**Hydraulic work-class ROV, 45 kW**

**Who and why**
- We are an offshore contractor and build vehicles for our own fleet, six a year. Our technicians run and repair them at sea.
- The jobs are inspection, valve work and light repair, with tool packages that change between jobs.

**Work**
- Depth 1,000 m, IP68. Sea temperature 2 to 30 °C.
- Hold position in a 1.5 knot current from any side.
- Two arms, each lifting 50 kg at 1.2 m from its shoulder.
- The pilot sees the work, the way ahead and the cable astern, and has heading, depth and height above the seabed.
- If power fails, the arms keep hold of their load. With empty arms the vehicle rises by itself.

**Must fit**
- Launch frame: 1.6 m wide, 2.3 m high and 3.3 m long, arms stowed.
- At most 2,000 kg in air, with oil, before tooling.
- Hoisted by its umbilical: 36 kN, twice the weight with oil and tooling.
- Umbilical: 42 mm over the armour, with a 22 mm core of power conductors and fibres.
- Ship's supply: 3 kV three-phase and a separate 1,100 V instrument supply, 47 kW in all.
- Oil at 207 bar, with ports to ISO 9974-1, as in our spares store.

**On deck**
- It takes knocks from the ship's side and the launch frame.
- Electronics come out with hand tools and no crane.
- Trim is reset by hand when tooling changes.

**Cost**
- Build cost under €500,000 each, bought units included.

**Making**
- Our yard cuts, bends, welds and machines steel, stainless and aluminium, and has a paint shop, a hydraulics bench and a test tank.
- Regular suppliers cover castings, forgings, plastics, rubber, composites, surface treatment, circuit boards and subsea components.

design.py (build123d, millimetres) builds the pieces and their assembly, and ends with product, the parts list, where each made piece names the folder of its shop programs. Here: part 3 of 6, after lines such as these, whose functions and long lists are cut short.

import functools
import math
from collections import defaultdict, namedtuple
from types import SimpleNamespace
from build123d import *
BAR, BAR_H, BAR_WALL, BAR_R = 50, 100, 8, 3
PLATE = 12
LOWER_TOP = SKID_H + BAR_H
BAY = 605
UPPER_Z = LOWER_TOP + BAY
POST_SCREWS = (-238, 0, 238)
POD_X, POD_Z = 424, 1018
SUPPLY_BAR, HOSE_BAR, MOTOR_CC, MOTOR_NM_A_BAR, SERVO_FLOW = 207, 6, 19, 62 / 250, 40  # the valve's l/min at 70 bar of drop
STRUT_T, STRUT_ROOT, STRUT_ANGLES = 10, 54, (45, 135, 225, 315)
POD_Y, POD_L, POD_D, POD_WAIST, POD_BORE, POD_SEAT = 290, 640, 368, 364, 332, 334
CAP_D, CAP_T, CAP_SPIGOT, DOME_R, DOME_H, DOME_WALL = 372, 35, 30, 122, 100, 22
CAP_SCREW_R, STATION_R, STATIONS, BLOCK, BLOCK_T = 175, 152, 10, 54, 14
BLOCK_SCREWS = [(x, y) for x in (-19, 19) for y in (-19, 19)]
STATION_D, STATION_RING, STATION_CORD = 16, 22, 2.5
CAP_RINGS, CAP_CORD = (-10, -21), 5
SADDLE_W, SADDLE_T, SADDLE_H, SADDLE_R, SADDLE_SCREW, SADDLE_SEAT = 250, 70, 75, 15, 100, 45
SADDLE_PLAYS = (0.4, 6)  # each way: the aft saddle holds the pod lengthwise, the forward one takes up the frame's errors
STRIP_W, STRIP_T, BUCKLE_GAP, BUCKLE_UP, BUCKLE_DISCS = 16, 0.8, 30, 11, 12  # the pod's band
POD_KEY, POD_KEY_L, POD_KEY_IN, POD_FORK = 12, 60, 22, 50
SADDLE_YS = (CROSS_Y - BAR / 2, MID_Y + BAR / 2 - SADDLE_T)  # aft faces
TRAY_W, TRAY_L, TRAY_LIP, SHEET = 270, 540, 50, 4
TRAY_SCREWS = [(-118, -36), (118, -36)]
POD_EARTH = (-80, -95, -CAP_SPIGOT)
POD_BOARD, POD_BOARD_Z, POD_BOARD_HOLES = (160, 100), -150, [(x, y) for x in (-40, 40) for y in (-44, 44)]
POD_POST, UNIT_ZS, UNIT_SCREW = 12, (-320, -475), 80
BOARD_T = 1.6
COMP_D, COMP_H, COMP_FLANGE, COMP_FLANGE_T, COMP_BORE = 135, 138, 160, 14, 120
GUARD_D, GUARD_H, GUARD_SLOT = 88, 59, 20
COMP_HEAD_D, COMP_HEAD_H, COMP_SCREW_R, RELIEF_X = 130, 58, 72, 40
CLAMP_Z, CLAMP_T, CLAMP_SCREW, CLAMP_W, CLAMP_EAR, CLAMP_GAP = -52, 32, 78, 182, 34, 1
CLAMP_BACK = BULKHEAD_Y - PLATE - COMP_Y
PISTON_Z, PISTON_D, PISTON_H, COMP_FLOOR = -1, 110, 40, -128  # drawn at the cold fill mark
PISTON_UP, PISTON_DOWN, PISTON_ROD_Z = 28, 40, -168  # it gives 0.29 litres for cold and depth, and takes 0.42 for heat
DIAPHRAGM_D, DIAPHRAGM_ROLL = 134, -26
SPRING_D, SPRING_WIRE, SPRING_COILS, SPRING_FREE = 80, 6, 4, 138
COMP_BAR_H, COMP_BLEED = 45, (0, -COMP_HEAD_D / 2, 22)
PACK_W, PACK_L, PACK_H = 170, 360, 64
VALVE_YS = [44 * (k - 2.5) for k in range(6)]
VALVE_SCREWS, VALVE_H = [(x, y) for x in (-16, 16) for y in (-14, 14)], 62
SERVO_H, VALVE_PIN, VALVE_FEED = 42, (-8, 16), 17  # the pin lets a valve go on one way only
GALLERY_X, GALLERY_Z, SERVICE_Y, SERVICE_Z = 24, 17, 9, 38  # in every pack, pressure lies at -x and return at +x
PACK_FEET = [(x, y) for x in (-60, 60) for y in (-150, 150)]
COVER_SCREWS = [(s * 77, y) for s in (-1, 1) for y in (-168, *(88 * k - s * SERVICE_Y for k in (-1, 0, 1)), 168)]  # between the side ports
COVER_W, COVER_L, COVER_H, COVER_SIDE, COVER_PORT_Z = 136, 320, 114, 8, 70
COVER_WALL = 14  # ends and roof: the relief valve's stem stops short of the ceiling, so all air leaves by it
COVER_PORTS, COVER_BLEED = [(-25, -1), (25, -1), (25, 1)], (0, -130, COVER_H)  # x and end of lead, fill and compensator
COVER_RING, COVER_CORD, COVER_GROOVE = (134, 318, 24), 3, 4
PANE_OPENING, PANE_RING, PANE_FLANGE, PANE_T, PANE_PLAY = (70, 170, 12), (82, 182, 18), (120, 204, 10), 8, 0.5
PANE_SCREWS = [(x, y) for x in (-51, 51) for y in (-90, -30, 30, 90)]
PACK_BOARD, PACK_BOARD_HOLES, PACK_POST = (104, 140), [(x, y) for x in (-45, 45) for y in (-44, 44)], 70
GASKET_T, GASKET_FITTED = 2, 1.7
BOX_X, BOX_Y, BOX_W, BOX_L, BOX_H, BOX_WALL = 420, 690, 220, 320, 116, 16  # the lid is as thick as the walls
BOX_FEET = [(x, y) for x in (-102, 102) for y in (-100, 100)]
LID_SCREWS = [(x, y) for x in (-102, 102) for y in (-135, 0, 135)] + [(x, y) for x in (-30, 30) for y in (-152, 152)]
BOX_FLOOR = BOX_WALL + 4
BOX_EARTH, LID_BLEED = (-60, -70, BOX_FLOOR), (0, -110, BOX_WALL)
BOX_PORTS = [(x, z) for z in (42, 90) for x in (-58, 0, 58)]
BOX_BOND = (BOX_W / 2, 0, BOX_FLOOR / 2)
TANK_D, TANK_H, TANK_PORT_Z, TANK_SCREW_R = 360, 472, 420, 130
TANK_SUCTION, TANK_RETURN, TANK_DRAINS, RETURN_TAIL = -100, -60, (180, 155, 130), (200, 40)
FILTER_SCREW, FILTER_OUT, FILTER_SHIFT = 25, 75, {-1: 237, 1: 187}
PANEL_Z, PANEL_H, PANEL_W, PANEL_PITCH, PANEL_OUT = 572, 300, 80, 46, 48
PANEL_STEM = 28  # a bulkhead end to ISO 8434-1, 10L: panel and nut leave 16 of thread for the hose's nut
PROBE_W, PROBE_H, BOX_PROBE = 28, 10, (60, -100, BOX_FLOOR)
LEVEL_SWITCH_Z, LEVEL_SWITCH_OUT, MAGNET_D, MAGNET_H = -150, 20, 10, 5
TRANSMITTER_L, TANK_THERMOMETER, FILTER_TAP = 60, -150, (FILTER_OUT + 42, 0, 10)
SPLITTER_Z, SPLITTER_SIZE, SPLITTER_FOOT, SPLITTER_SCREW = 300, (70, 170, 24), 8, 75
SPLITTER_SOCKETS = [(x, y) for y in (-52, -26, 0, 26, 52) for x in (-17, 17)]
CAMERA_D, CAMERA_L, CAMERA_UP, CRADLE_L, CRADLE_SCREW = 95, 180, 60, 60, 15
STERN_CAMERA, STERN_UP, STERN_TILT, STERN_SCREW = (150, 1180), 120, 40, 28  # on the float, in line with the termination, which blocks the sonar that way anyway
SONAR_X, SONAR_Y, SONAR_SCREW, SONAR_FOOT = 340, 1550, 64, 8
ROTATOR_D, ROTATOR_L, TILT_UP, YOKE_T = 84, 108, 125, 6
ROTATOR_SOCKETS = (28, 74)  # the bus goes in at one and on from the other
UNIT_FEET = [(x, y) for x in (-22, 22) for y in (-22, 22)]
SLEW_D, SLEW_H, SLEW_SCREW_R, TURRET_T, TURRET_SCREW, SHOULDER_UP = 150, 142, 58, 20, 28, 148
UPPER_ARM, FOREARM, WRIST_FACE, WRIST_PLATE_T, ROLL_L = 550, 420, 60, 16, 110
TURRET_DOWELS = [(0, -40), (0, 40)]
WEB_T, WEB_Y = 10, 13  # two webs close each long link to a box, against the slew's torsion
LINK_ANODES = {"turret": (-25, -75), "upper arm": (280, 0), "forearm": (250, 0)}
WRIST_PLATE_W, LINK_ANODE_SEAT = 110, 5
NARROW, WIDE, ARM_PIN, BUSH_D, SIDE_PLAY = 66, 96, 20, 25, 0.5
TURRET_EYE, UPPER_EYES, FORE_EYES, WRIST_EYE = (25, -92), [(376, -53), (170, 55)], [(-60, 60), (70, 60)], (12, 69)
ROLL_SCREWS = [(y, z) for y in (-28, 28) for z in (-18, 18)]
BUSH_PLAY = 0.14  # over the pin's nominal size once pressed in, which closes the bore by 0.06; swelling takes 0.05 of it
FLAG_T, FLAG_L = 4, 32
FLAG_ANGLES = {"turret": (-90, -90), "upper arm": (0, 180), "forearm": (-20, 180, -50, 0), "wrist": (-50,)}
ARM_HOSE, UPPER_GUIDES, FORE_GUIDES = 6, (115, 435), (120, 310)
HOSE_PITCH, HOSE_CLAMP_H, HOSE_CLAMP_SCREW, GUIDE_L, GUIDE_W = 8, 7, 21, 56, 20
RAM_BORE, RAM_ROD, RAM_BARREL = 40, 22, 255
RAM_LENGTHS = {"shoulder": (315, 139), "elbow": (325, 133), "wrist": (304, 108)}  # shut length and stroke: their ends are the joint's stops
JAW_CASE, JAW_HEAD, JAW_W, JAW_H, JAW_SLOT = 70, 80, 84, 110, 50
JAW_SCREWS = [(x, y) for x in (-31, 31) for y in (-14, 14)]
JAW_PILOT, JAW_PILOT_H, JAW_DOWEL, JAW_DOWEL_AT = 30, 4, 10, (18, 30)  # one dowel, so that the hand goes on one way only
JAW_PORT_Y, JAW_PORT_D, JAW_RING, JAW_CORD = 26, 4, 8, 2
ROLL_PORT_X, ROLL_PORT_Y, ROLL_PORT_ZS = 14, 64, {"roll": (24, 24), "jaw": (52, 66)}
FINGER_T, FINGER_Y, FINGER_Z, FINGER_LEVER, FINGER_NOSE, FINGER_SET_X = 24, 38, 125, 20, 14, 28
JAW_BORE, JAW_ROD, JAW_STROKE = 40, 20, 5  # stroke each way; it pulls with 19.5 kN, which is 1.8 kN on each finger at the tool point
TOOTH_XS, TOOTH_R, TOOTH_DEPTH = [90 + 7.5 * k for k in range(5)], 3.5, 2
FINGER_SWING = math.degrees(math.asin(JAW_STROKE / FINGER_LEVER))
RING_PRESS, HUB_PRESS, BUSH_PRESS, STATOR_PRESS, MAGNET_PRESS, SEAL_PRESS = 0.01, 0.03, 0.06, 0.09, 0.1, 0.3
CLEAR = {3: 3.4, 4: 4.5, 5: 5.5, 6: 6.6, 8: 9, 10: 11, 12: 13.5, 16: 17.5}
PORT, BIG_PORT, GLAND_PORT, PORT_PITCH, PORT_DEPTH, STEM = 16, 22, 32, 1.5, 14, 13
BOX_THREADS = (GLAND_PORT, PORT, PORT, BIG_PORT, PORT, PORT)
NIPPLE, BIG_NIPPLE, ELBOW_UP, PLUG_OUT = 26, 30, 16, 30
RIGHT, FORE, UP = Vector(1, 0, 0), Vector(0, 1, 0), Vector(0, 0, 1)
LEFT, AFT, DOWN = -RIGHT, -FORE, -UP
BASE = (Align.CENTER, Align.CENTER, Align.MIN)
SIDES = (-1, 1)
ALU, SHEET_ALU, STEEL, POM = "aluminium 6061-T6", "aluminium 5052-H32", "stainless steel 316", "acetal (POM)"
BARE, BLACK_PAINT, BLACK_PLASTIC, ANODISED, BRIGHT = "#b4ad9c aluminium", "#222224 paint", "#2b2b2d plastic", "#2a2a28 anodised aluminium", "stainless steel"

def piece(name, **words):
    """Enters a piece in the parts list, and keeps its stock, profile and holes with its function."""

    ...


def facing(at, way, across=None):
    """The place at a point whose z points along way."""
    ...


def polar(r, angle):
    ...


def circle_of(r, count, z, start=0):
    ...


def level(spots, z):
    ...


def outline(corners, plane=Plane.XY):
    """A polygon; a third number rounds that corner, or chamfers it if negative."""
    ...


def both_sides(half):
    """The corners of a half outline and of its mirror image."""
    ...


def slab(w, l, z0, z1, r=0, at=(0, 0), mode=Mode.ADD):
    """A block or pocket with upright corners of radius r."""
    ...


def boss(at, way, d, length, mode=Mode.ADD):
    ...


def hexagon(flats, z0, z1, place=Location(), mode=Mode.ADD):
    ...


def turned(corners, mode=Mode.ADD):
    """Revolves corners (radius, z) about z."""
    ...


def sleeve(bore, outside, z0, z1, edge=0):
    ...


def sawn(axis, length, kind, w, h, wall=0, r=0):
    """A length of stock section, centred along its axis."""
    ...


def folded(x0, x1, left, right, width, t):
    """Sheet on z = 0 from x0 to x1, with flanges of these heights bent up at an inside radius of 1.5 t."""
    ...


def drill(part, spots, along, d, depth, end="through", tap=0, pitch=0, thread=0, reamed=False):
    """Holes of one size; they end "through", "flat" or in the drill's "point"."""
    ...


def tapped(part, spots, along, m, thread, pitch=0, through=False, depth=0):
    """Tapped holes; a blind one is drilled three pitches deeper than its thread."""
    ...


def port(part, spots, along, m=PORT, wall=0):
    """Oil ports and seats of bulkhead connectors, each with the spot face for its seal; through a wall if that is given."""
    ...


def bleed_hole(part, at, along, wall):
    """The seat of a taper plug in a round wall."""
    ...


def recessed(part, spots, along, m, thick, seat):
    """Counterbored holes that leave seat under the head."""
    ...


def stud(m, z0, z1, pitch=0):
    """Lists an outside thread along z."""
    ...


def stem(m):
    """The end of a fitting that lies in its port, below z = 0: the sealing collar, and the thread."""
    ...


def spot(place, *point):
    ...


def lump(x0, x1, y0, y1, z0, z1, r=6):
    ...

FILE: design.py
@piece("Compensator head", material=ALU, finish="#5a5654 anodised aluminium")
def make_compensator_head():
    r, rim, roof = COMP_HEAD_D / 2, COMP_FLANGE / 2 - 2, PISTON_Z + PISTON_UP
    with BuildPart() as p:
        turned([(0, COMP_HEAD_H), (r, COMP_HEAD_H, -2), (r, 10), (rim, 10, -0.5), (rim, 0, -0.5), (DIAPHRAGM_D / 2 + 0.5, 0), (DIAPHRAGM_D / 2 + 0.5, 1.2), (COMP_BORE / 2, 1.2, -1), (COMP_BORE / 2, roof), (0, roof)])
        drill(p, circle_of(COMP_SCREW_R, 8, 10, 22.5), DOWN, CLEAR[5], 10)
        port(p, [(x, 0, COMP_HEAD_H) for x in (0, RELIEF_X)], DOWN, wall=COMP_HEAD_H - roof)
        bleed_hole(p, COMP_BLEED, FORE, 9)
    return p.part


@piece("Diaphragm", bought=f"rolling diaphragm {COMP_BORE} x {PISTON_D}, fabric and nitrile", material="rubber NBR")
def make_diaphragm():
    t, r, bore, roll = 1.5, PISTON_D / 2, COMP_BORE / 2, DIAPHRAGM_ROLL
    with BuildPart() as p:
        turned([(0, PISTON_Z), (r, PISTON_Z), (r, roll, 2.4), (bore, roll, 2.4), (bore, 0), (DIAPHRAGM_D / 2, 0), (DIAPHRAGM_D / 2, t), (bore - t, t), (bore - t, roll + t, 0.9), (r + t, roll + t, 0.9), (r + t, PISTON_Z + t), (0, PISTON_Z + t)])
    return p.part


@piece("Compensator piston", material=POM, finish="#e6e4da plastic")
def make_compensator_piston():
    seat, pilot, stop = PISTON_Z - PISTON_H, SPRING_D / 2 - SPRING_WIRE - 0.5, COMP_FLOOR + PISTON_DOWN
    with BuildPart() as p:
        turned([(0, PISTON_Z), (PISTON_D / 2, PISTON_Z, 3), (PISTON_D / 2, seat, -1), (pilot, seat), (pilot, stop, -1), (12.3, stop), (12.3, PISTON_ROD_Z, -1), (0, PISTON_ROD_Z)])
        drill(p, [(0, 0, PISTON_ROD_Z)], UP, MAGNET_D - MAGNET_PRESS, MAGNET_H, "point")
    return p.part


@piece("Compensator spring", material="stainless steel 304")
def make_compensator_spring():
    with BuildPart() as p:
        sleeve(SPRING_D - 2 * SPRING_WIRE, SPRING_D, 0, PISTON_Z - PISTON_H - COMP_FLOOR)
    return p.part


def clamp_half(corners):
    extrude(outline(both_sides([(CLAMP_W / 2, CLAMP_GAP, 2), *corners])), CLAMP_T)
    boss((0, 0, 0), UP, COMP_D, CLAMP_T, Mode.SUBTRACT)


@piece("Clamp saddle", material=ALU, finish=BLACK_PAINT)
def make_clamp_saddle():
    with BuildPart() as p:
        clamp_half([(CLAMP_W / 2, CLAMP_BACK)])
        tapped(p, [(s * CLAMP_SCREW, CLAMP_GAP, CLAMP_T / 2) for s in SIDES], FORE, 8, 24)
    return p.part


@piece("Clamp strap", material=ALU, finish=BLACK_PAINT)
def make_clamp_strap():
    with BuildPart() as p:
        clamp_half([(CLAMP_W / 2, CLAMP_EAR, 3), (CLAMP_SCREW - 13, CLAMP_EAR, 5.5), (60, 52, 30), (32, 80, 60)])
        drill(p, [(s * CLAMP_SCREW, CLAMP_EAR, CLAMP_T / 2) for s in SIDES], AFT, CLEAR[8], CLAMP_EAR - CLAMP_GAP)
    return p.part


# ======================================================================== pods

POD_GREY = "#2f302d anodised aluminium"


@piece("Pod tube", material=ALU, finish=POD_GREY)
def make_pod_tube():
    r, seat, bore, deep = POD_D / 2, POD_SEAT / 2, POD_BORE / 2, CAP_SPIGOT + 3
    waist, (aft, fore) = POD_WAIST / 2, (POD_Y - y + play for y, play in zip(SADDLE_YS, SADDLE_PLAYS))
    groove_end = aft - SADDLE_T - 2 * SADDLE_PLAYS[0]
    outside = [(r, 0, -1), (r, aft), (waist, aft), (waist, groove_end), (r, groove_end), (r, fore), (waist, fore), (waist, -POD_L, -1)]
    with BuildPart() as p:
        turned([*outside, (seat + 1.5, -POD_L), (seat, 4 - POD_L), (seat, deep - POD_L), (bore, deep + 2 - POD_L), (bore, -deep - 2), (seat, -deep), (seat, -4), (seat + 1.5, 0)])
        tapped(p, circle_of(CAP_SCREW_R, STATIONS // 2, 0, 90), DOWN, 6, 18)
        tapped(p, circle_of(CAP_SCREW_R, STATIONS // 2, -POD_L, 90), UP, 6, 18)
    return p.part


def domed_cap(p):
    r, root, top, room = POD_SEAT / 2 - 0.05, POD_SEAT / 2 - 0.8 * CAP_CORD, CAP_T + DOME_H, DOME_R - DOME_WALL
    grooves = [c for z in CAP_RINGS for c in ((r, z + 3.2), (root, z + 3.2), (root, z - 3.2), (r, z - 3.2))]
    outside = [(0, top), (DOME_R, top, DOME_H - 4), (DOME_R, CAP_T, 2.8), (CAP_D / 2, CAP_T, -1.5), (CAP_D / 2, 0, -0.5), (r, 0)]
    turned([*outside, *grooves, (r, -CAP_SPIGOT, -1), (room, -CAP_SPIGOT, -1), (room, top - DOME_WALL, DOME_H - 4 - DOME_WALL), (0, top - DOME_WALL)])
    drill(p, circle_of(CAP_SCREW_R, STATIONS // 2, CAP_T, 90), DOWN, CLEAR[6], CAP_T)


def station_place(k):
    return Rot(0, 0, 360 * k / STATIONS) * Pos(STATION_R, 0, CAP_T)


@piece("Connector cap", material=ALU, finish=POD_GREY)
def make_connector_cap():
    with BuildPart() as p:
        domed_cap(p)
        drill(p, circle_of(STATION_R, STATIONS, CAP_T), DOWN, STATION_D, CAP_T + CAP_SPIGOT)
        tapped(p, [spot(station_place(k), x, y, 0) for k in range(STATIONS) for x, y in BLOCK_SCREWS], DOWN, 5, 13)
        tapped(p, [*level(TRAY_SCREWS, -CAP_SPIGOT), POD_EARTH], UP, 6, 14)
    return p.part


@piece("Blind cap", material=ALU, finish=POD_GREY)
def make_blind_cap():
    with BuildPart() as p:
        domed_cap(p)
        tapped(p, [(0, 0, CAP_T + DOME_H)], DOWN, 8, 12.5, depth=15)  # for the pod's own anode
        drill(p, [(0, -CAP_D / 2, CAP_T / 2)], FORE, POD_KEY - 2 * RING_PRESS, POD_KEY_IN + 2, "point", reamed=True)
    return p.part


def flange_connector(shell, out=PLUG_OUT):
    """It goes straight in on a plain pilot; four screws draw it down on the O-ring in its face."""
    ring, deep = STATION_RING / 2, 0.8 * STATION_CORD
    with BuildPart() as p:
        slab(BLOCK, BLOCK, 0, BLOCK_T, 4)
        turned([(0, 0), (STATION_D / 2 - 0.15, 0), (STATION_D / 2 - 0.15, -STEM, -1), (0, -STEM)])
        turned([(0, BLOCK_T), (shell / 2, BLOCK_T), (shell / 2, out, -2), (0, out)])
        turned([(ring - 0.8, 0), (ring + STATION_CORD, 0), (ring + STATION_CORD, deep), (ring - 0.8, deep)], Mode.SUBTRACT)
        drill(p, level(BLOCK_SCREWS, BLOCK_T), DOWN, CLEAR[5], BLOCK_T)
    return p.part


@piece("Pod connector", bought="subsea flange connector, four bolts, 24 V and data, 8 pins, key A, with its cable plug", material=STEEL)
def make_pod_connector():
    return flange_connector(26)


@piece("Pod mains connector", bought="subsea flange connector, four bolts, 230 V 16 A, 2 poles and earth, key B, with its cable plug", material=STEEL)
def make_pod_mains_connector():
    return flange_connector(30)


@piece("Pod fibre connector", bought="subsea optical flange connector, four bolts, two fibres, with its plug for oil-filled hose", material=STEEL)
def make_pod_fibre_connector():
    return flange_connector(28)


@piece("Pod sensor connector", bought="subsea flange connector, four bolts, signals, 16 pins, key F, with its cable plug", material=STEEL)
def make_pod_sensor_connector():
    return flange_connector(26)


@piece("Pod vent", bought="blanking flange, four bolts, with vacuum test plug", material=ALU, finish=POD_GREY)
def make_pod_vent():
    return flange_connector(20, BLOCK_T + 5)


@piece("Pod tray", material=SHEET_ALU, finish="aluminium")
def make_pod_tray():
    with BuildPart() as p:
        folded(0, TRAY_L, TRAY_LIP, TRAY_LIP, TRAY_W, SHEET)
        drill(p, [(0, x, -y) for x, y in TRAY_SCREWS], RIGHT, CLEAR[6], SHEET)
        drill(p, [(TRAY_L, x, -y) for x, y in TRAY_SCREWS], LEFT, CLEAR[6], SHEET)
        tapped(p, [(-CAP_SPIGOT - POD_BOARD_Z + y, x, 0) for x, y in POD_BOARD_HOLES], UP, 3, SHEET, through=True)
        drill(p, [(-CAP_SPIGOT - z, s * UNIT_SCREW, 0) for z in UNIT_ZS for s in SIDES], UP, CLEAR[6], SHEET)
    return p.part


@piece("Tray ring", material=POM, finish="white plastic")
def make_tray_ring():
    with BuildPart() as p:
        boss((0, 0, 0), UP, POD_BORE - 1, 8)
        slab(190, 190, 0, 8, 50, mode=Mode.SUBTRACT)
        drill(p, level(TRAY_SCREWS, 8), DOWN, CLEAR[6], 8)
    return p.part


def board(size, holes):
    with BuildPart() as p:
        slab(*size, 0, BOARD_T)
        for at in level(holes, 0):
            boss(at, UP, 3.2, BOARD_T, Mode.SUBTRACT)
    return p.part


@piece("Controller board", material="FR4")
def make_controller_board():
    return board(POD_BOARD, POD_BOARD_HOLES)


@piece("Power board", material="FR4")
def make_power_board():
    return board(POD_BOARD, POD_BOARD_HOLES)


@piece("Valve driver board", material="FR4")
def make_valve_driver_board():
    return board(PACK_BOARD, PACK_BOARD_HOLES)


@piece("Servo driver board", material="FR4")
def make_servo_driver_board():
    return board(PACK_BOARD, PACK_BOARD_HOLES)


def pod_unit(height, fins):
    """A cased unit for the tray, with a socket block on top."""
    with BuildPart() as p:
        slab(200, 120, 0, height, 5)
        slab(120, 14, height, height + 10, 2, (0, -45))
        for k in range(fins):
            slab(190, 4, height, height + 8, at=(0, -24 + 12 * k))
        tapped(p, [(s * UNIT_SCREW, 0, 0) for s in SIDES], UP, 6, 12)
    return p.part


@piece("DC supply", bought="fanless power supply 230 V to 24 V, 600 W, with input fuse and current sharing", finish="aluminium", grams=2200)
def make_dc_supply():
    return pod_unit(60, 7)


@piece("Multiplexer", bought="fibre-optic multiplexer, 4 video and 12 isolated serial channels, 24 V 10 W", finish="#27508a paint", grams=1100)
def make_multiplexer():
    return pod_unit(50, 0)


@piece("Gyro", bought="fibre-optic gyro compass 24 V 12 W", finish="#c9a227 paint", grams=2800)
def make_gyro():
    return pod_unit(85, 0)


SADDLE_DROP = POD_Z - UPPER_Z - BAR


@piece("Pod saddle", material="HDPE", finish=BLACK_PLASTIC)
def make_pod_saddle():
    screws = [(s * SADDLE_SCREW, SADDLE_H - SADDLE_DROP, BAR / 2) for s in SIDES]
    with BuildPart() as p:
        extrude(outline(both_sides([(SADDLE_W / 2, -SADDLE_DROP, SADDLE_R), (SADDLE_W / 2, SADDLE_H - SADDLE_DROP, 3)])), SADDLE_T)
        boss((0, 0, 0), UP, POD_WAIST, SADDLE_T, Mode.SUBTRACT)
        recessed(p, screws, AFT, 8, SADDLE_H, SADDLE_SEAT)
    return p.part


@piece("Pod fork", material=ALU, finish=BLACK_PAINT)
def make_pod_fork():
    """The dowel in the blind cap drops into its slot: the pod can't turn, and goes back as the gyro was aligned"""
    slot = POD_KEY / 2 + 0.15
    with BuildPart() as p:
        extrude(outline(both_sides([(POD_FORK / 2, 0), (POD_FORK / 2, POD_FORK, 6), (slot, POD_FORK, -2), (slot, PLATE, 5)])), PLATE)
    return p.part

@piece("Pod band", bought="stainless T-bolt band clamp 16 x 0.8 with an insulating nylon coat and disc springs of 200 N/mm, set to 1.6 kN", material=STEEL, flexible=True)
def make_pod_band():
    """Depth and cold shorten its way round pod and saddle by 2 at most, which leaves 1.2 kN in the springs."""
    r, x, y = POD_WAIST / 2, SADDLE_W / 2 - SADDLE_R, SADDLE_R - SADDLE_DROP
    angle = math.degrees(math.atan2(y, x) + math.acos((r - SADDLE_R) / math.hypot(x, y)))
    buckle = Rot(0, 0, angle) * Pos(r, -120, STRIP_W / 2) * Rot(-90, 0, 0)  # on the straight between saddle and pod, z upward along it
    seat = BUCKLE_GAP + 14
    nut = seat + 3 * BUCKLE_DISCS
    discs = [corner for k in range(BUCKLE_DISCS) for corner in ((6, seat + 3 * k), (8, seat + 3 * k + 1.5))]
    with BuildPart(mode=Mode.PRIVATE) as bolt:
        turned([(0, 0), (4, 0), (4, seat), *discs, (6, nut), (4, nut), (4, nut + 12, -0.6), (0, nut + 12)])
        hexagon(13, nut, nut + 8)
        for z in (-14, BUCKLE_GAP):  # the loops round the bolt's head and its trunnion
            slab(BUCKLE_UP + 7, STRIP_W, z, z + 14, at=((7 - BUCKLE_UP) / 2, 0))
    with BuildPart() as p:
        for t, mode in ((STRIP_T, Mode.ADD), (0, Mode.SUBTRACT)):
            with BuildSketch():
                with BuildLine():
                    foot, leaves, touches = (x, y - SADDLE_R - t), Vector(x, y) + Vector(polar(SADDLE_R + t, angle)), polar(r + t, angle)
                    Line((0, foot[1]), foot)
                    RadiusArc(foot, leaves, -SADDLE_R - t)
                    Line(leaves, touches)
                    RadiusArc(touches, (0, r + t), -r - t)
                    mirror(about=Plane.YZ)
                make_face()
            extrude(amount=STRIP_W, dir=UP, mode=mode)
        with Locations(buckle):
            Box(10, 2 * STRIP_W, BUCKLE_GAP, align=BASE, mode=Mode.SUBTRACT)
        add(buckle * Pos(BUCKLE_UP, 0) * bolt.part)
    return p.part


# ======================================================================== valve packs and oil-filled boxes


def service_ports():
    """The A and B port of each station: place and outward direction."""
    return [[(Vector(s * PACK_W / 2, y - s * SERVICE_Y, SERVICE_Z), RIGHT * s) for s in SIDES] for y in VALVE_YS]


def ring_groove(w, l, r, top):
    """For an O-ring that is laid as a rounded rectangle."""
    floor = top - 0.8 * COVER_CORD
    slab(w + COVER_GROOVE, l + COVER_GROOVE, floor, top, r + COVER_GROOVE / 2, mode=Mode.SUBTRACT)
    slab(w - COVER_GROOVE, l - COVER_GROOVE, floor, top, r - COVER_GROOVE / 2)


@piece("Manifold", material=ALU, finish=ANODISED)
def make_manifold():
    with BuildPart() as p:
        slab(PACK_W, PACK_L, 0, PACK_H, 8)
        ring_groove(*COVER_RING, PACK_H)
        for s in SIDES:
            ends = [(k * GALLERY_X, s * PACK_L / 2, GALLERY_Z) for k in SIDES]
            drill(p, ends, AFT * s, 19, PACK_L / 2 + 2, "point")  # pressure and return galleries
            port(p, ends, AFT * s, BIG_PORT)
            sides = [(s * PACK_W / 2, y - s * SERVICE_Y, SERVICE_Z) for y in VALVE_YS]
            drill(p, sides, LEFT * s, 8, PACK_W / 2 + 2, "point")
            port(p, sides, LEFT * s)
        drill(p, [(s * VALVE_FEED, y, PACK_H) for y in VALVE_YS for s in SIDES], DOWN, 6, PACK_H - GALLERY_Z, "point")
        drill(p, [(VALVE_PIN[0], y + VALVE_PIN[1], PACK_H) for y in VALVE_YS], DOWN, 3.5, 4, "point")
        drill(p, [(0, y + s * SERVICE_Y, PACK_H) for y in VALVE_YS for s in SIDES], DOWN, 6, PACK_H - SERVICE_Z, "point")
        tapped(p, [(x, at + y, PACK_H) for at in VALVE_YS for x, y in VALVE_SCREWS], DOWN, 4, 10)
        tapped(p, level(PACK_BOARD_HOLES, PACK_H), DOWN, 3, 7)
        tapped(p, level(COVER_SCREWS, PACK_H), DOWN, 6, 15)
        tapped(p, level(PACK_FEET, 0), UP, 8, 16)
    return p.part


@piece("Proportional valve", bought="proportional valve NG3, 8 l/min, 210 bar, coils 24 V 0.8 A, with reliefs and pilot checks", finish="#9a9da0 paint", grams=700)
def make_proportional_valve():
    """A spool valve with two coils, on its relief and check block."""
    with BuildPart() as p:
        slab(46, 40, 0, 29.5, 2)
        slab(44, 38, 29.5, 30.5, 2)
        slab(46, 40, 30.5, VALVE_H, 2)
        for s in SIDES:
            boss((s * 23, 0, 46), RIGHT * s, 29, 28)
            boss((s * 23, 0, 15), RIGHT * s, 20, 14)
            hexagon(10, 0, 6, facing((s * 37, 0, 15), RIGHT * s))
        boss((*VALVE_PIN, 0), DOWN, 3, 3)
        drill(p, level(VALVE_SCREWS, VALVE_H), DOWN, CLEAR[4], VALVE_H)
    return p.part


@piece("Servo valve", bought=f"miniature two-stage servo valve {SERVO_FLOW} l/min at 70 bar of drop, 275 bar, two coils 1000 ohm 20 mA, on its cross-line relief block", finish="aluminium", grams=620)
def make_servo_valve():
    """The two coils of its torque motor are worked against each other."""
    with BuildPart() as p:
        slab(46, 40, 0, 20, 2)
        slab(44, 38, 20, SERVO_H, 2)
        slab(22, 34, SERVO_H, VALVE_H, 8)  # torque motor
        for s in SIDES:
            boss((s * 22, 0, 31), RIGHT * s, 18, 6)  # spool caps
            hexagon(14, 0, 14, facing((s * 23, 0, 10), RIGHT * s))  # reliefs
        boss((*VALVE_PIN, 0), DOWN, 3, 3)
        drill(p, level(VALVE_SCREWS, SERVO_H), DOWN, CLEAR[4], SERVO_H)
    return p.part


@piece("Valve cover", material=ALU, finish=ANODISED)
def make_valve_cover():
    """All its ports are in metal; the board and the oil are seen through the pane in its roof."""
    with BuildPart() as p:
        slab(PACK_W, PACK_L, 0, PLATE, 8)
        slab(COVER_W, COVER_L, PLATE, COVER_H, 22)
        slab(COVER_W - 2 * COVER_SIDE, COVER_L - 2 * COVER_WALL, 0, COVER_H - COVER_WALL, 14, mode=Mode.SUBTRACT)
        ring_groove(*PANE_RING, COVER_H)
        slab(*PANE_OPENING[:2], COVER_H - COVER_WALL, COVER_H, PANE_OPENING[2], mode=Mode.SUBTRACT)
        drill(p, level(COVER_SCREWS, PLATE), DOWN, CLEAR[6], PLATE)
        tapped(p, level(PANE_SCREWS, COVER_H), DOWN, 5, 8.5)
        for x, end in COVER_PORTS:
            port(p, [(x, end * COVER_L / 2, COVER_PORT_Z)], AFT * end, wall=COVER_WALL)
        port(p, [COVER_BLEED], DOWN, wall=COVER_WALL)
    return p.part


@piece("Cover pane", material="acrylic", finish="clear")
def make_cover_pane():
    """It fills the roof's opening down to the ceiling, so that no air stays under it."""
    w, l, r = PANE_OPENING
    with BuildPart() as p:
        slab(*PANE_FLANGE[:2], 0, PANE_T, PANE_FLANGE[2])
        slab(w - 2 * PANE_PLAY, l - 2 * PANE_PLAY, -COVER_WALL, 0, r - PANE_PLAY)
        drill(p, level(PANE_SCREWS, PANE_T), DOWN, CLEAR[5] + 0.5, PANE_T)
    return p.part


def laid_ring(w, l, r):
    with BuildPart() as p:
        with BuildSketch(mode=Mode.PRIVATE) as path:
            RectangleRounded(w, l, r)
        track = path.sketch.wire()
        with BuildSketch(Plane(origin=track @ 0, z_dir=track % 0)):
            Circle(COVER_CORD / 2)
        sweep(path=track)
    return p.part


@piece("Cover ring", bought="O-ring 270 x 3", material="rubber NBR")
def make_cover_ring():
    return laid_ring(*COVER_RING)


@piece("Pane ring", bought="O-ring 155 x 3", material="rubber NBR")
def make_pane_ring():
    return laid_ring(*PANE_RING)


@piece("Lid gasket", material="rubber NBR")
def make_lid_gasket():
    with BuildPart() as p:
        slab(BOX_W, BOX_L, 0, GASKET_T, 8)
        slab(BOX_W - 2 * BOX_WALL, BOX_L - 2 * BOX_WALL, 0, GASKET_T, 20, mode=Mode.SUBTRACT)
        for at in level(LID_SCREWS, 0):
            boss(at, UP, CLEAR[6], GASKET_T, Mode.SUBTRACT)
    return p.part


@piece("Oil box", material=ALU, finish=ANODISED)
def make_oil_box():
    with BuildPart() as p:
        slab(BOX_W, BOX_L, 0, BOX_H, 8)
        slab(BOX_W - 2 * BOX_WALL, BOX_L - 2 * BOX_WALL, BOX_FLOOR, BOX_H, 20, mode=Mode.SUBTRACT)
        tapped(p, level(LID_SCREWS, BOX_H), DOWN, 6, 14)
        tapped(p, level(BOX_FEET, 0), UP, 8, 16)
        tapped(p, [*((0, 45 + s * 20, BOX_FLOOR) for s in SIDES), BOX_EARTH, BOX_PROBE], DOWN, 6, 12)
        tapped(p, [BOX_BOND], LEFT, 6, 12)
        for (x, z), m in zip(BOX_PORTS, BOX_THREADS):
            port(p, [(x, -BOX_L / 2, z)], FORE, m, BOX_WALL)
    return p.part


@piece("Box lid", material=ALU, finish=ANODISED)
def make_box_lid():
    with BuildPart() as p:
        slab(BOX_W, BOX_L, 0, BOX_WALL, 8)
        drill(p, level(LID_SCREWS, BOX_WALL), DOWN, CLEAR[6], BOX_WALL)
        port(p, [LID_BLEED], DOWN, wall=BOX_WALL)
    return p.part


@piece("Transformer", bought="toroidal transformer 1100 V to 230 V, 1.5 kVA, with fuse and thermal cut-out", finish="#7a4a26 paint", grams=12500)
def make_transformer():
    with BuildPart() as p:
        turned([(0, 0), (90, 0, 14), (90, 80, 14), (32, 80, 10), (32, 10), (0, 10)])
        drill(p, [(0, s * 20, 10) for s in SIDES], DOWN, CLEAR[6], 10)
    return p.part


@piece("Terminal block", bought="terminal block 3.6 kV 25 A, six ways, with fibre splice tray", finish="#c8c2a8 plastic", grams=900)
def make_terminal_block():
    with BuildPart() as p:
        slab(180, 110, 0, 10, 4)
        for k in range(6):
            slab(18, 30, 10, 45, 2, (28 * (k - 2.5), -38))
            slab(18, 20, 10, 30, 2, (28 * (k - 2.5), 42))
        drill(p, [(0, s * 20, 10) for s in SIDES], DOWN, CLEAR[6], 10)
    return p.part


@piece("Reservoir", bought="rolling-diaphragm reservoir 16 l with level sensor and relief valve", finish="#232427 plastic", grams=24000)
def make_reservoir():
    r = TANK_D / 2
    with BuildPart() as p:
        clamp = [(175, 296), (183, 298), (183, 314), (164, 318)]
        turned([(0, 0), (175, 0), (175, 30), (164, 36), (164, 290), *clamp, (164, 386), (r, 398), (r, TANK_H, -3), (30, TANK_H), (22, TANK_H + 18), (10, TANK_H + 18), (10, TANK_H + 40), (0, TANK_H + 40)])
        boss((0, 0, 20), UP, 310, 250, Mode.SUBTRACT)
        for k in range(16):
            with BuildSketch(Plane.XZ.rotated((0, 0, 22.5 * k)).offset(140)):
                with Locations((0, 80 + 90 * (k % 2))):
                    SlotOverall(80, 42, rotation=90)
            extrude(amount=30, mode=Mode.SUBTRACT)
        for angle, d, length in ((TANK_SUCTION, 48, 50), (TANK_RETURN, 30, 46), *((angle, 22, 40) for angle in TANK_DRAINS)):
            boss((*polar(r - 10, angle), TANK_PORT_Z), (*polar(1, angle), 0), d, length)
        boss((*polar(RETURN_TAIL[0], TANK_RETURN), TANK_PORT_Z), DOWN, 24, RETURN_TAIL[1])
        boss((*polar(r - 10, TANK_THERMOMETER), TANK_PORT_Z), (*polar(1, TANK_THERMOMETER), 0), 30, 14)
        port(p, [(*polar(r + 4, TANK_THERMOMETER), TANK_PORT_Z)], Vector(*polar(-1, TANK_THERMOMETER)))
        tapped(p, circle_of(TANK_SCREW_R, 4, 0), UP, 8, 14, depth=16)
    return p.part


def filter_body():
    with BuildPart() as p:
        slab(84, 90, -35, 35, 6, (FILTER_OUT, 0))
        slab(FILTER_OUT, 72, -16, 16, at=(FILTER_OUT / 2, 0))  # mounting lug
        with Locations((FILTER_OUT, 0, 0)):
            add(Solid.revolve(outline([(0, -35), (40, -35), (40, -175, 20), (0, -175)], Plane.XZ).face(), 360, Axis.Z))
        hexagon(24, -185, -175, Pos(FILTER_OUT, 0))
        boss((FILTER_OUT, -75, 0), FORE, 32, 150)
        boss((FILTER_OUT, 0, 35), UP, 22, 16)
        tapped(p, [(0, s * FILTER_SCREW, 0) for s in SIDES], RIGHT, 8, 16)
    return p.part


@piece("Pressure filter", bought="pressure filter 10 micron with a gauge port, 280 bar, 120 l/min", finish="#4a4744 paint", grams=6500)
def make_pressure_filter():
    body = filter_body()
    with BuildPart() as p:
        add(body)
        port(p, [FILTER_TAP], LEFT)
    return p.part


@piece("Return filter", bought="return filter 10 micron with water separator, 120 l/min", finish="#4a4744 paint", grams=4200)
def make_return_filter():
    return filter_body()


@piece("Fill panel", material=STEEL)
def make_fill_panel():
    with BuildPart() as p:
        folded(0, PANEL_W, BAR, 0, PANEL_H, SHEET)
        drill(p, [(0, PANEL_Z - LOWER_TOP - BAY / 2 - z, BAR / 2) for z in POST_SCREWS[1:]], RIGHT, CLEAR[8], SHEET)
        drill(p, [(PANEL_OUT, PANEL_PITCH * (k - 2.5), SHEET) for k in range(6)], DOWN, PORT + 0.5, SHEET)
    return p.part


@piece("Fill coupling", bought="quick coupling 1/4 inch, bulkhead M16 x 1.5 with a 24 degree cone, 10L", material=STEEL)
def make_fill_coupling():
    with BuildPart() as p:
        turned([(0, 0), (PORT / 2, 0), (PORT / 2, -PANEL_STEM, -0.8), (0, -PANEL_STEM)])
        stud(PORT, 0, -PANEL_STEM, PORT_PITCH)
        hexagon(24, 0, 10)
        turned([(0, 10), (9, 10), (9, 22), (7, 24), (9, 26), (9, 30), (7, 30), (7, 40, -1), (0, 40)])
        turned([(0, -PANEL_STEM), (6.15, -PANEL_STEM), (5, 5.4 - PANEL_STEM), (5, 7 - PANEL_STEM), (3.5, 7 - PANEL_STEM), (3.5, 34), (0, 34)], Mode.SUBTRACT)  # cone, and bore up to the poppet
    return p.part


# ======================================================================== sensors of the power system


def transmitter(d):
    with BuildPart() as p:
        stem(PORT)
        hexagon(24, 0, 10)
        turned([(0, 10), (d / 2, 10), (d / 2, TRANSMITTER_L - 18, -1), (7, TRANSMITTER_L - 18), (7, TRANSMITTER_L, -1.5), (0, TRANSMITTER_L)])
    return p.part


@piece("Pressure transmitter", bought="subsea pressure transmitter 0 to 400 bar, 4 to 20 mA, M16 x 1.5, with its cable plug", material=STEEL)
def make_pressure_transmitter():
    return transmitter(23)


@piece("Oil thermometer", bought="subsea temperature transmitter 0 to 100 C, 4 to 20 mA, M16 x 1.5, with its cable plug", material=STEEL)
def make_oil_thermometer():
    return transmitter(19)


@piece("Water probe", bought="water-in-oil probe with two gilt pins", material="PBT-GF30", finish=BLACK_PLASTIC)
def make_water_probe():
    with BuildPart() as p:
        slab(PROBE_W, 16, 0, PROBE_H, 2)
        for s in SIDES:
            boss((s * 3, -8, 2), AFT, 1.5, 6)
        drill(p, [(0, 0, PROBE_H)], DOWN, CLEAR[6], PROBE_H)
    return p.part


@piece("Level magnet", bought=f"samarium-cobalt disc magnet {MAGNET_D} x {MAGNET_H}, sealed in a stainless cup", material=STEEL)
def make_level_magnet():
    with BuildPart() as p:
        turned([(0, 0), (MAGNET_D / 2, 0), (MAGNET_D / 2, MAGNET_H, -0.4), (0, MAGNET_H)])
    return p.part


@piece("Level sensor", bought="potted Hall sensor M8 x 1, 24 V, open collector, 1000 m, with moulded lead", material=STEEL, finish=BLACK_PLASTIC)
def make_level_sensor():
    """It sees the magnet in the piston's rod over the last quarter of the reserve."""
    reach = GUARD_D / 2 - 15
    with BuildPart() as p:
        turned([(0, -reach), (4, -reach, -0.6), (4, 0), (5, 0), (5, LEVEL_SWITCH_OUT, -1), (0, LEVEL_SWITCH_OUT)])
        hexagon(11, 8, 15)
        stud(8, 0, -reach, 1)
    return p.part


@piece("Sensor splitter", bought="moulded subsea sensor splitter, nine sockets of 4 pins to one of 16, with its cable plugs", finish=BLACK_PLASTIC, grams=600)
def make_sensor_splitter():
    w, l, h = SPLITTER_SIZE
    with BuildPart() as p:
        slab(w, l, 0, SPLITTER_FOOT, 8)
        slab(w, l - 36, SPLITTER_FOOT, h, 8)
        for at in level(SPLITTER_SOCKETS, h):
            boss(at, UP, 16, PLUG_OUT)
        drill(p, [(0, s * SPLITTER_SCREW, 0) for s in SIDES], UP, CLEAR[5], SPLITTER_FOOT)
    return p.part


# ======================================================================== cameras, lamps, sonars

CRADLE_W = CAMERA_D + 1 + 2 * SHEET


@piece("Camera", bought="subsea colour camera 24 V 6 W, field of 60 degrees in water, 1000 m", finish="#55585a paint", grams=2100)
def make_camera():
    r, z = CAMERA_D / 2, CAMERA_L / 2
    with BuildPart() as p:
        window = [(r - 7, z), (r - 7, z - 5), (r - 15, z - 5), (r - 15, z - 2), (22, z - 2), (22, z - 8), (0, z - 4)]
        turned([(0, -z - 20), (9, -z - 20), (9, -z), (r - 3, -z, -3), (r - 3, z - 30), (r, z - 30), (r, z, -2), *window])
        boss((-r - 0.5, 0, 0), RIGHT, 26, CAMERA_D + 1)
        for s in SIDES:
            tapped(p, [(s * (r + 0.5), 0, 0)], LEFT * s, 8, 14)
    return p.part


@piece("Camera cradle", material=SHEET_ALU, finish="aluminium")
def make_camera_cradle():
    with BuildPart() as p:
        folded(-CRADLE_W / 2, CRADLE_W / 2, CAMERA_UP + 15, CAMERA_UP + 15, CRADLE_L, SHEET)
        drill(p, [(0, s * CRADLE_SCREW, 0) for s in SIDES], UP, CLEAR[6], SHEET)
        for s in SIDES:
            drill(p, [(s * CRADLE_W / 2, 0, CAMERA_UP)], LEFT * s, CLEAR[8], SHEET)
    return p.part


@piece("Stern camera cradle", material=SHEET_ALU, finish="aluminium")
def make_stern_cradle():
    """Tall, so that the camera can look up in it."""
    with BuildPart() as p:
        folded(-CRADLE_W / 2, CRADLE_W / 2, STERN_UP + 15, STERN_UP + 15, CRADLE_L, SHEET)
        drill(p, [(s * STERN_SCREW, 0, 0) for s in SIDES], UP, CLEAR[10], SHEET)
        for s in SIDES:
            drill(p, [(s * CRADLE_W / 2, 0, STERN_UP)], LEFT * s, CLEAR[8], SHEET)
    return p.part


ROTATOR = "oil-filled servo motor 24 V 30 W with strain wave gear, brake and encoder, 20 Nm, 30 peak"


def rotary_case(d, length, shaft):
    """The case of a rotary unit on z = 0, with the room of its shaft."""
    top = length - 8
    turned([(0, 0), (d / 2, 0, -2), (d / 2, 16), (d / 2 - 3, 18), (d / 2 - 3, top - 18), (d / 2, top - 16), (d / 2, top, -2), (shaft / 2 + 0.05, top), (shaft / 2 + 0.05, top - 20), (shaft / 2 + 8.1, top - 20), (shaft / 2 + 8.1, 34), (0, 34)])


def rotary_output(d, length, shaft):
    top = length - 8
    turned([(0, 34.1), (shaft / 2 + 8, 34.1), (shaft / 2 + 8, top - 20.1), (shaft / 2, top - 20.1), (shaft / 2, top + 0.5), (d / 2, top + 0.5), (d / 2, length, -1), (0, length)])


@piece("Rotator case", bought=ROTATOR, finish=ANODISED, grams=1300)
def make_rotator_case():
    with BuildPart() as p:
        rotary_case(ROTATOR_D, ROTATOR_L, 44)
        for z in ROTATOR_SOCKETS:
            boss((0, -ROTATOR_D / 2 + 6, z), AFT, 18, 22)
        tapped(p, level(UNIT_FEET, 0), UP, 6, 14)
    return p.part


@piece("Rotator output", bought=ROTATOR, finish=BRIGHT, grams=600)
def make_rotator_output():
    with BuildPart() as p:
        rotary_output(60, ROTATOR_L, 44)
        tapped(p, [(0, s * CRADLE_SCREW, ROTATOR_L) for s in SIDES], DOWN, 6, 14)
    return p.part


YOKE_OUT = ROTATOR_L + CAMERA_UP + YOKE_T


@piece("Pan yoke", material=SHEET_ALU, finish=ANODISED)
def make_pan_yoke():
    with BuildPart() as p:
        folded(-YOKE_OUT, 35, TILT_UP + 45, 0, 90, YOKE_T)
        drill(p, [(0, s * CRADLE_SCREW, 0) for s in SIDES], UP, CLEAR[6], YOKE_T)
        drill(p, [(-YOKE_OUT, y, TILT_UP + z) for y, z in UNIT_FEET], RIGHT, CLEAR[6], YOKE_T)
    return p.part


@piece("Lamp", bought="subsea LED lamp 24 V 50 W with foot, 1000 m", finish=ANODISED, grams=950)
def make_lamp():
    with BuildPart() as p:
        turned([(0, -62), (8, -62), (8, -45), (28, -45, -3), (28, 15), (42, 35), (42, 60, -2), (35, 60), (35, 56), (0, 56)])
        lump(-24, 24, 20, 55, -14, 14, 2)
        tapped(p, [(s * CRADLE_SCREW, 55, 0) for s in SIDES], AFT, 6, 14)
    return p.part


@piece("Sonar", bought="scanning sonar 24 V 10 W with foot, 1000 m", finish="#b02a22 plastic", grams=2600)
def make_sonar():
    with BuildPart() as p:
        turned([(0, 0), (42, 0, -2), (42, 120), (50, 126), (50, 205, 35), (0, 205)])
        boss((0, -36, 30), AFT, 18, 22)
        slab(2 * SONAR_SCREW + 30, 50, 0, SONAR_FOOT, 12)
        drill(p, [(s * SONAR_SCREW, 0, 0) for s in SIDES], UP, CLEAR[10], SONAR_FOOT)
    return p.part


@piece("Doppler log", bought="four-beam Doppler log with altimeter and depth sensor 24 V 8 W, 1000 m", finish="#27508a paint", grams=3200)
def make_doppler_log():
    with BuildPart() as p:
        turned([(0, 0), (60, 0, -2), (60, 60), (70, 64), (70, 88), (20, 108), (0, 108)])
        for angle in STRUT_ANGLES:
            boss((*polar(42, angle), 92), (*polar(0.4, angle), 1), 46, 10)
        boss((0, -54, 30), AFT, 18, 22)
        tapped(p, level(UNIT_FEET, 0), UP, 6, 14)
    return p.part


# ======================================================================== arms

SLEW = "helical hydraulic rotary actuator 900 Nm, 207 bar, 120 deg, with load-holding valves"
ROLL = "helical hydraulic rotary actuator 180 Nm, 207 bar, 340 deg, with load-holding valves and a two-way swivel"
JAW_RAM = f"hydraulic block cylinder, bore {JAW_BORE}, stroke 10, 207 bar, ported through its base"
ARM_GREY = "#45484a paint"
HARD_STEEL = "stainless steel 420"


@piece("Slew actuator", bought=SLEW, finish=ANODISED, grams=8500)
def make_slew_actuator():
    with BuildPart() as p:
        rotary_case(SLEW_D, SLEW_H, 96)
        for z in (45, 85):
            boss((0, -SLEW_D / 2 + 8, z), AFT, 14, 20)
        tapped(p, circle_of(SLEW_SCREW_R, 6, 0), UP, 12, 20)
    return p.part


@piece("Slew output", bought=SLEW, finish=BRIGHT, grams=5500)
def make_slew_output():
    with BuildPart() as p:
        rotary_output(124, SLEW_H, 96)
        tapped(p, circle_of(TURRET_SCREW * math.sqrt(2), 4, SLEW_H, 45), DOWN, 12, 22)
        drill(p, level(TURRET_DOWELS, SLEW_H), DOWN, 12 - 2 * RING_PRESS, 12, "flat")
    return p.part


@piece("Turret base", material=ALU, finish=ARM_GREY)
def make_turret_base():
    with BuildPart() as p:
        sawn("Y", 150, "rect", TURRET_T, 140)
        drill(p, circle_of(TURRET_SCREW * math.sqrt(2), 4, TURRET_T / 2, 45), DOWN, CLEAR[12], TURRET_T)
        drill(p, level(TURRET_DOWELS, -TURRET_T / 2), UP, 12, 13, "point")
    return p.part


PIN_HOLES = {"turret": [(0, 0), TURRET_EYE], "upper arm": UPPER_EYES, "forearm": [(0, 0), (FOREARM, 0), *FORE_EYES], "wrist": [WRIST_EYE]}


def flag_places(link):
    """Each pin hole of a link, with x toward the screw of that pin's flag."""
    return [Pos(*at) * Rot(0, 0, angle) for at, angle in zip(PIN_HOLES[link], FLAG_ANGLES[link])]


def link_plate(link, corners, bushed=(), windows=()):
    """A side plate, with reamed seats for bushes and holes for pins."""
    with BuildPart() as p:
        extrude(outline(corners), PLATE)
        for window in windows:
            extrude(outline(window), PLATE, mode=Mode.SUBTRACT)
        for spots, d in ((bushed, BUSH_D), (PIN_HOLES[link], ARM_PIN)):
            if spots:
                drill(p, level(spots, PLATE), DOWN, d, PLATE, reamed=True)
        tapped(p, [spot(at, FLAG_L, 0, PLATE) for at in flag_places(link)], DOWN, 8, PLATE, through=True)
        if link in LINK_ANODES:
            tapped(p, level([LINK_ANODES[link]], PLATE), DOWN, 6, PLATE, through=True)
    return p.part


@piece("Turret cheek", material=ALU, finish=ARM_GREY)
def make_turret_cheek():
    return link_plate("turret", [(-65, -SHOULDER_UP), (65, -SHOULDER_UP), (65, -60, 30), (36, 38, 32), (-36, 38, 32), (-65, -110, 30)])


@piece("Upper arm plate", material=ALU, finish=ARM_GREY)
def make_upper_arm_plate():
    end, (low, high) = UPPER_ARM + 35, UPPER_EYES
    under = [(-38, -38, 34), (low[0] - 26, low[1] - 27, 40), (low[0] + 24, low[1] - 27, 30), (low[0] + 76, -34, 40), (end, -34, 32)]
    over = [(end, 34, 32), (high[0] + 230, 38, 60), (high[0] + 26, high[1] + 27, 40), (high[0] - 26, high[1] + 27, 40), (-38, 38, 34)]
    windows = [[(170, -29, 5), (330, -29, 5), (330, -58, 5), (170, -42, 5)], [(210, 29, 5), (310, 29, 3), (310, 38, 3), (210, 58, 5)]]
    return link_plate("upper arm", under + over, [(0, 0), (UPPER_ARM, 0)], windows)


@piece("Forearm plate", material=ALU, finish=ARM_GREY)
def make_forearm_plate():
    end, (heel, high) = FOREARM + 33, FORE_EYES
    corners = [(-36, -36, 32), (end, -32, 30), (end, 32, 30), (210, 36, 60), (high[0] + 25, high[1] + 26, 30), (heel[0] - 42, heel[1] + 26, 22)]
    return link_plate("forearm", corners, windows=[[(-26, 38, 6), (36, 38, 6), (36, 70, 6), (-26, 70, 6)]])


@piece("Wrist cheek", material=ALU, finish=ARM_GREY)
def make_wrist_cheek():
    x, y = WRIST_EYE
    return link_plate("wrist", [(-33, -33, 30), (WRIST_FACE, -45), (WRIST_FACE, 45), (x + 22, y + 25, 20), (x - 24, y + 25, 20), (-33, 30, 30)], [(0, 0)])


@piece("Upper arm web", material=ALU, finish=ARM_GREY)
def make_upper_arm_web():
    with BuildPart() as p:
        sawn("X", UPPER_ARM - 130, "rect", WEB_T, NARROW)
    return p.part


@piece("Forearm web", material=ALU, finish=ARM_GREY)
def make_forearm_web():
    with BuildPart() as p:
        sawn("X", FOREARM - 190, "rect", WEB_T, WIDE)
    return p.part


@piece("Wrist plate", material=ALU, finish=ARM_GREY)
def make_wrist_plate():
    with BuildPart() as p:
        sawn("Z", WRIST_PLATE_W, "rect", WRIST_PLATE_T, WRIST_PLATE_W)
        tapped(p, [(0, -WRIST_PLATE_W / 2, 0)], FORE, 6, 13)
        drill(p, [(-WRIST_PLATE_T / 2, y, z) for y, z in ROLL_SCREWS], RIGHT, CLEAR[10], WRIST_PLATE_T)
    return p.part


@piece("Hose guide", material=ALU, finish=ARM_GREY)
def make_hose_guide():
    """The weld plate of a hose clamp."""
    with BuildPart() as p:
        sawn("Y", GUIDE_L, "rect", PLATE, GUIDE_W)
        tapped(p, [(0, s * HOSE_CLAMP_SCREW, PLATE / 2) for s in SIDES], DOWN, 6, PLATE, through=True)
    return p.part


@piece("Hose clamp half", bought=f"half of a multi-line clamp for four hoses of {ARM_HOSE}, smooth bore", material="PP", finish=BLACK_PLASTIC)
def make_hose_clamp_half():
    """The hoses are laid in with their ends swaged on, and can slide in it."""
    with BuildPart() as p:
        slab(GUIDE_W, GUIDE_L, 0, HOSE_CLAMP_H, 3)
        for k in range(4):
            boss((-GUIDE_W / 2, HOSE_PITCH * (k - 1.5), 0), RIGHT, ARM_HOSE + 0.4, GUIDE_W, Mode.SUBTRACT)
        drill(p, [(0, s * HOSE_CLAMP_SCREW, 0) for s in SIDES], UP, CLEAR[6], HOSE_CLAMP_H)
    return p.part


@piece("Pin flag", material=STEEL)
def make_pin_flag():
    """Welded round a pivot pin's head and screwed to the plate, so that the pin stands still in the aluminium."""
    with BuildPart() as p:
        extrude(outline([(-21, -29, 21), (FLAG_L + 11, -8.5, 11), (FLAG_L + 11, 8.5, 11), (-21, 29, 21)]), FLAG_T)
        boss((0, 0, 0), UP, 30.2, FLAG_T, Mode.SUBTRACT)
        boss((FLAG_L, 0, 0), UP, CLEAR[8], FLAG_T, Mode.SUBTRACT)
    return p.part


@piece("Link anode", bought="zinc disc anode 40 x 12", material="zinc")
def make_link_anode():
    with BuildPart() as p:
        turned([(3.3, 0), (20, 0), (18, 12, 3), (6, 12), (6, LINK_ANODE_SEAT), (3.3, LINK_ANODE_SEAT)])
    return p.part


@piece("Pivot bush", bought="flanged marine composite bush 20 x 25 x 15, insulating, bored 20.2 for running in water", material="phenolic laminate")
def make_pivot_bush():
    """Its bore is drawn as fitted."""
    flange, r, bore = (WIDE - NARROW) / 2 - PLATE - SIDE_PLAY, (BUSH_D + BUSH_PRESS) / 2, (ARM_PIN + BUSH_PLAY) / 2
    with BuildPart() as p:
        turned([(bore, flange - 15), (r, flange - 15, -0.5), (r, 0), (17, 0), (17, flange), (bore, flange, -0.5)])
    return p.part


@functools.cache
def pivot_pin(between):
    grip = between + 2 * PLATE

    @piece(f"Pivot pin {grip}", bought=f"shoulder screw ISO 7379 {ARM_PIN} x {grip}, M16", material=STEEL)
    def make_pivot_pin():
        with BuildPart() as p:
            turned([(0, 14), (15, 14, -1), (15, 0), (ARM_PIN / 2 - 0.02, 0), (ARM_PIN / 2 - 0.02, -grip, -0.6), (8, -grip), (8, -grip - 22, -1), (0, -grip - 22)])
            hexagon(10, 6, 14, mode=Mode.SUBTRACT)
            stud(16, -grip, -grip - 22)
        return p.part

    return make_pivot_pin


RAM_PORTS = (45, RAM_BARREL - 22)


@functools.cache
def ram(joint, base, eye):
    """A cylinder along x with cross tubes of these widths: the barrel about its pin, and the rod about its own."""
    title, (shut, stroke), floor = f"{joint.title()} cylinder", RAM_LENGTHS[joint], 35
    sold_as = f"hydraulic cylinder {RAM_BORE} x {RAM_ROD}, {shut} shut, stroke {stroke} by a stop tube, 207 bar, cross tubes {base} and {eye}"

    def cross_tube(width):
        boss((0, 0, SIDE_PLAY - width / 2), UP, 36, width - 2 * SIDE_PLAY)
        boss((0, 0, -width), UP, ARM_PIN + 0.05, 2 * width, Mode.SUBTRACT)

    @piece(f"{title} barrel", bought=sold_as, finish=ANODISED, grams=1900)
    def make_barrel():
        with BuildPart() as p:
            boss((0, 0, 0), RIGHT, 30, 25)
            boss((22, 0, 0), RIGHT, RAM_BORE + 10, RAM_BARREL - 22)
            for x in RAM_PORTS:
                boss((x, 22, 0), FORE, 14, 15)
            boss((floor, 0, 0), RIGHT, RAM_BORE + 0.1, stroke + 20, Mode.SUBTRACT)
            boss((floor, 0, 0), RIGHT, RAM_ROD + 0.1, RAM_BARREL, Mode.SUBTRACT)
            cross_tube(base)
        return p.part

    @piece(f"{title} rod", bought=sold_as, finish="chrome", grams=1200)
    def make_rod():
        with BuildPart() as p:
            boss((0, 0, 0), LEFT, RAM_ROD, shut - floor)
            boss((floor - shut, 0, 0), RIGHT, RAM_BORE, 20)
            cross_tube(eye)
        return p.part

    return make_barrel, make_rod


@piece("Roll actuator", bought=ROLL, finish=ANODISED, grams=2900)
def make_roll_actuator():
    """Two ports turn it; two feed the jaw, each into a groove round the output."""
    with BuildPart() as p:
        rotary_case(104, ROLL_L, 76)
        for function, zs in ROLL_PORT_ZS.items():
            for s, z in zip(SIDES, zs):
                boss((s * ROLL_PORT_X, ROLL_PORT_Y, z), AFT, 14, 18)
                if function == "jaw":
                    boss((s * ROLL_PORT_X, ROLL_PORT_Y, z), AFT, JAW_PORT_D, 24, Mode.SUBTRACT)
        tapped(p, [(z, y, 0) for y, z in ROLL_SCREWS], UP, 10, 18)
    return p.part


@piece("Roll output", bought=ROLL, finish=BRIGHT, grams=1900)
def make_roll_output():
    """From each groove of the swivel a drilling leads to the face. The swivel's own seals are left out"""
    half = JAW_PORT_D / 2
    with BuildPart() as p:
        rotary_output(92, ROLL_L, 76)
        for s, z in zip(SIDES, ROLL_PORT_ZS["jaw"]):
            turned([(43, z - half), (47, z - half), (47, z + half), (43, z + half)], Mode.SUBTRACT)
            boss((0, s * JAW_PORT_Y, z), FORE * s, JAW_PORT_D - 1, 20, Mode.SUBTRACT)
            drill(p, [(0, s * JAW_PORT_Y, ROLL_L)], DOWN, JAW_PORT_D, ROLL_L - z + half, "point")
        turned([(0, ROLL_L), (JAW_PILOT / 2 + 0.5, ROLL_L), (JAW_PILOT / 2, ROLL_L - 0.5), (JAW_PILOT / 2, ROLL_L - JAW_PILOT_H - 1), (0, ROLL_L - JAW_PILOT_H - 1)], Mode.SUBTRACT)
        drill(p, level([JAW_DOWEL_AT], ROLL_L), DOWN, JAW_DOWEL - 2 * RING_PRESS, 7, "flat")
        tapped(p, level(JAW_SCREWS, ROLL_L), DOWN, 8, 21)
    return p.part


@piece("Jaw cylinder", bought=JAW_RAM, finish=ANODISED, grams=1200)
def make_jaw_cylinder():
    """Its base has a pilot, a dowel's hole, and two ports with O-rings, which lead under and over the piston."""
    bore, rod, floor, roof = JAW_BORE / 2 + 0.05, JAW_ROD / 2 + 0.05, 27 - JAW_STROKE, 43 + JAW_STROKE
    pilot = [(0, -JAW_PILOT_H), (JAW_PILOT / 2 - 0.02, -JAW_PILOT_H, -0.5), (JAW_PILOT / 2 - 0.02, 0)]
    with BuildPart() as p:
        turned([*pilot, (46, 0, -1), (46, JAW_CASE, -1), (rod, JAW_CASE), (rod, roof), (bore, roof), (bore, floor), (0, floor)])
        for s, z in zip(SIDES, (floor - 1, roof + 1)):
            drill(p, [(0, s * JAW_PORT_Y, 0)], UP, JAW_PORT_D, z + JAW_PORT_D / 2, "point")
            boss((0, s * JAW_PORT_Y, z), AFT * s, JAW_PORT_D - 1, 13, Mode.SUBTRACT)
        with BuildSketch():
            with Locations([(0, s * JAW_PORT_Y) for s in SIDES]):
                Circle(JAW_RING / 2 + JAW_CORD)
                Circle(JAW_RING / 2 - 0.7, mode=Mode.SUBTRACT)
        extrude(amount=0.8 * JAW_CORD, mode=Mode.SUBTRACT)
        drill(p, level([JAW_DOWEL_AT], 0), UP, JAW_DOWEL + 0.02, 14, "point")
        drill(p, level(JAW_SCREWS, JAW_CASE), DOWN, CLEAR[8], JAW_CASE)
    return p.part


SPOOL_Z = FINGER_Z - 30


@piece("Jaw rod", bought=JAW_RAM, finish="chrome", grams=280)
def make_jaw_rod():
    with BuildPart() as p:
        turned([(0, 27), (JAW_BORE / 2, 27), (JAW_BORE / 2, 43), (JAW_ROD / 2, 43), (JAW_ROD / 2, SPOOL_Z), (6, SPOOL_Z), (6, SPOOL_Z + 14, -1), (0, SPOOL_Z + 14)])
        stud(12, SPOOL_Z, SPOOL_Z + 14)
    return p.part


@piece("Jaw spool", material=HARD_STEEL)
def make_jaw_spool():
    half = FINGER_NOSE / 2 + 0.08
    with BuildPart() as p:
        turned([(0, SPOOL_Z), (22, SPOOL_Z, -1), (22, FINGER_Z - half), (10, FINGER_Z - half), (10, FINGER_Z + half), (22, FINGER_Z + half), (22, FINGER_Z + 16, -1), (0, FINGER_Z + 16)])
        tapped(p, [(0, 0, SPOOL_Z)], UP, 12, 16, depth=20)
        drill(p, [(22, 0, SPOOL_Z + 11)], LEFT, 5, 8, "point")  # for a pin spanner
    return p.part

@piece("Jaw head", material=ALU, finish=ANODISED)
def make_jaw_head():
    with BuildPart() as p:
        slab(JAW_W, JAW_H, 0, JAW_HEAD, 12)
        slab(FINGER_T + 0.4, 2 * JAW_H, JAW_HEAD - JAW_SLOT, JAW_HEAD, mode=Mode.SUBTRACT)
        drill(p, [(0, 0, 0)], UP, 45, JAW_HEAD)
        drill(p, level(JAW_SCREWS, JAW_HEAD), DOWN, 14, 9, "flat")
        drill(p, level(JAW_SCREWS, JAW_HEAD), DOWN, CLEAR[8], JAW_HEAD)
        drill(p, [(JAW_W / 2, s * FINGER_Y, FINGER_Z - JAW_CASE) for s in SIDES], LEFT, 12, JAW_W, reamed=True)
        tapped(p, [(FINGER_SET_X, s * FINGER_Y, JAW_HEAD) for s in SIDES], DOWN, 6, 22, through=True)
    return p.part


@piece("Finger", material=HARD_STEEL)
def make_finger():
    grip = 0.1 - FINGER_Y
    with BuildPart() as p:
        blade = [(0, 13), (55, 20, 40), (125, grip + 14, 6), (125, grip), (85, grip), (60, -8, 25), (0, -13)]
        extrude(Rot(0, 0, FINGER_SWING) * outline(blade), FINGER_T)
        for x in TOOTH_XS:
            boss(spot(Rot(0, 0, FINGER_SWING), x, grip + TOOTH_DEPTH - TOOTH_R, 0), UP, 2 * TOOTH_R, FINGER_T, Mode.SUBTRACT)
        with BuildSketch() as heel:
            Circle(14)
            with Locations((0, -FINGER_LEVER)):
                Circle(FINGER_NOSE / 2)
            fillet(heel.vertices().filter_by_position(Axis.Y, -15, -12), 3.2)
        extrude(amount=FINGER_T)
        drill(p, [(0, 0, FINGER_T)], DOWN, 12.2, FINGER_T)  # runs free on its pin after hardening
    return p.part
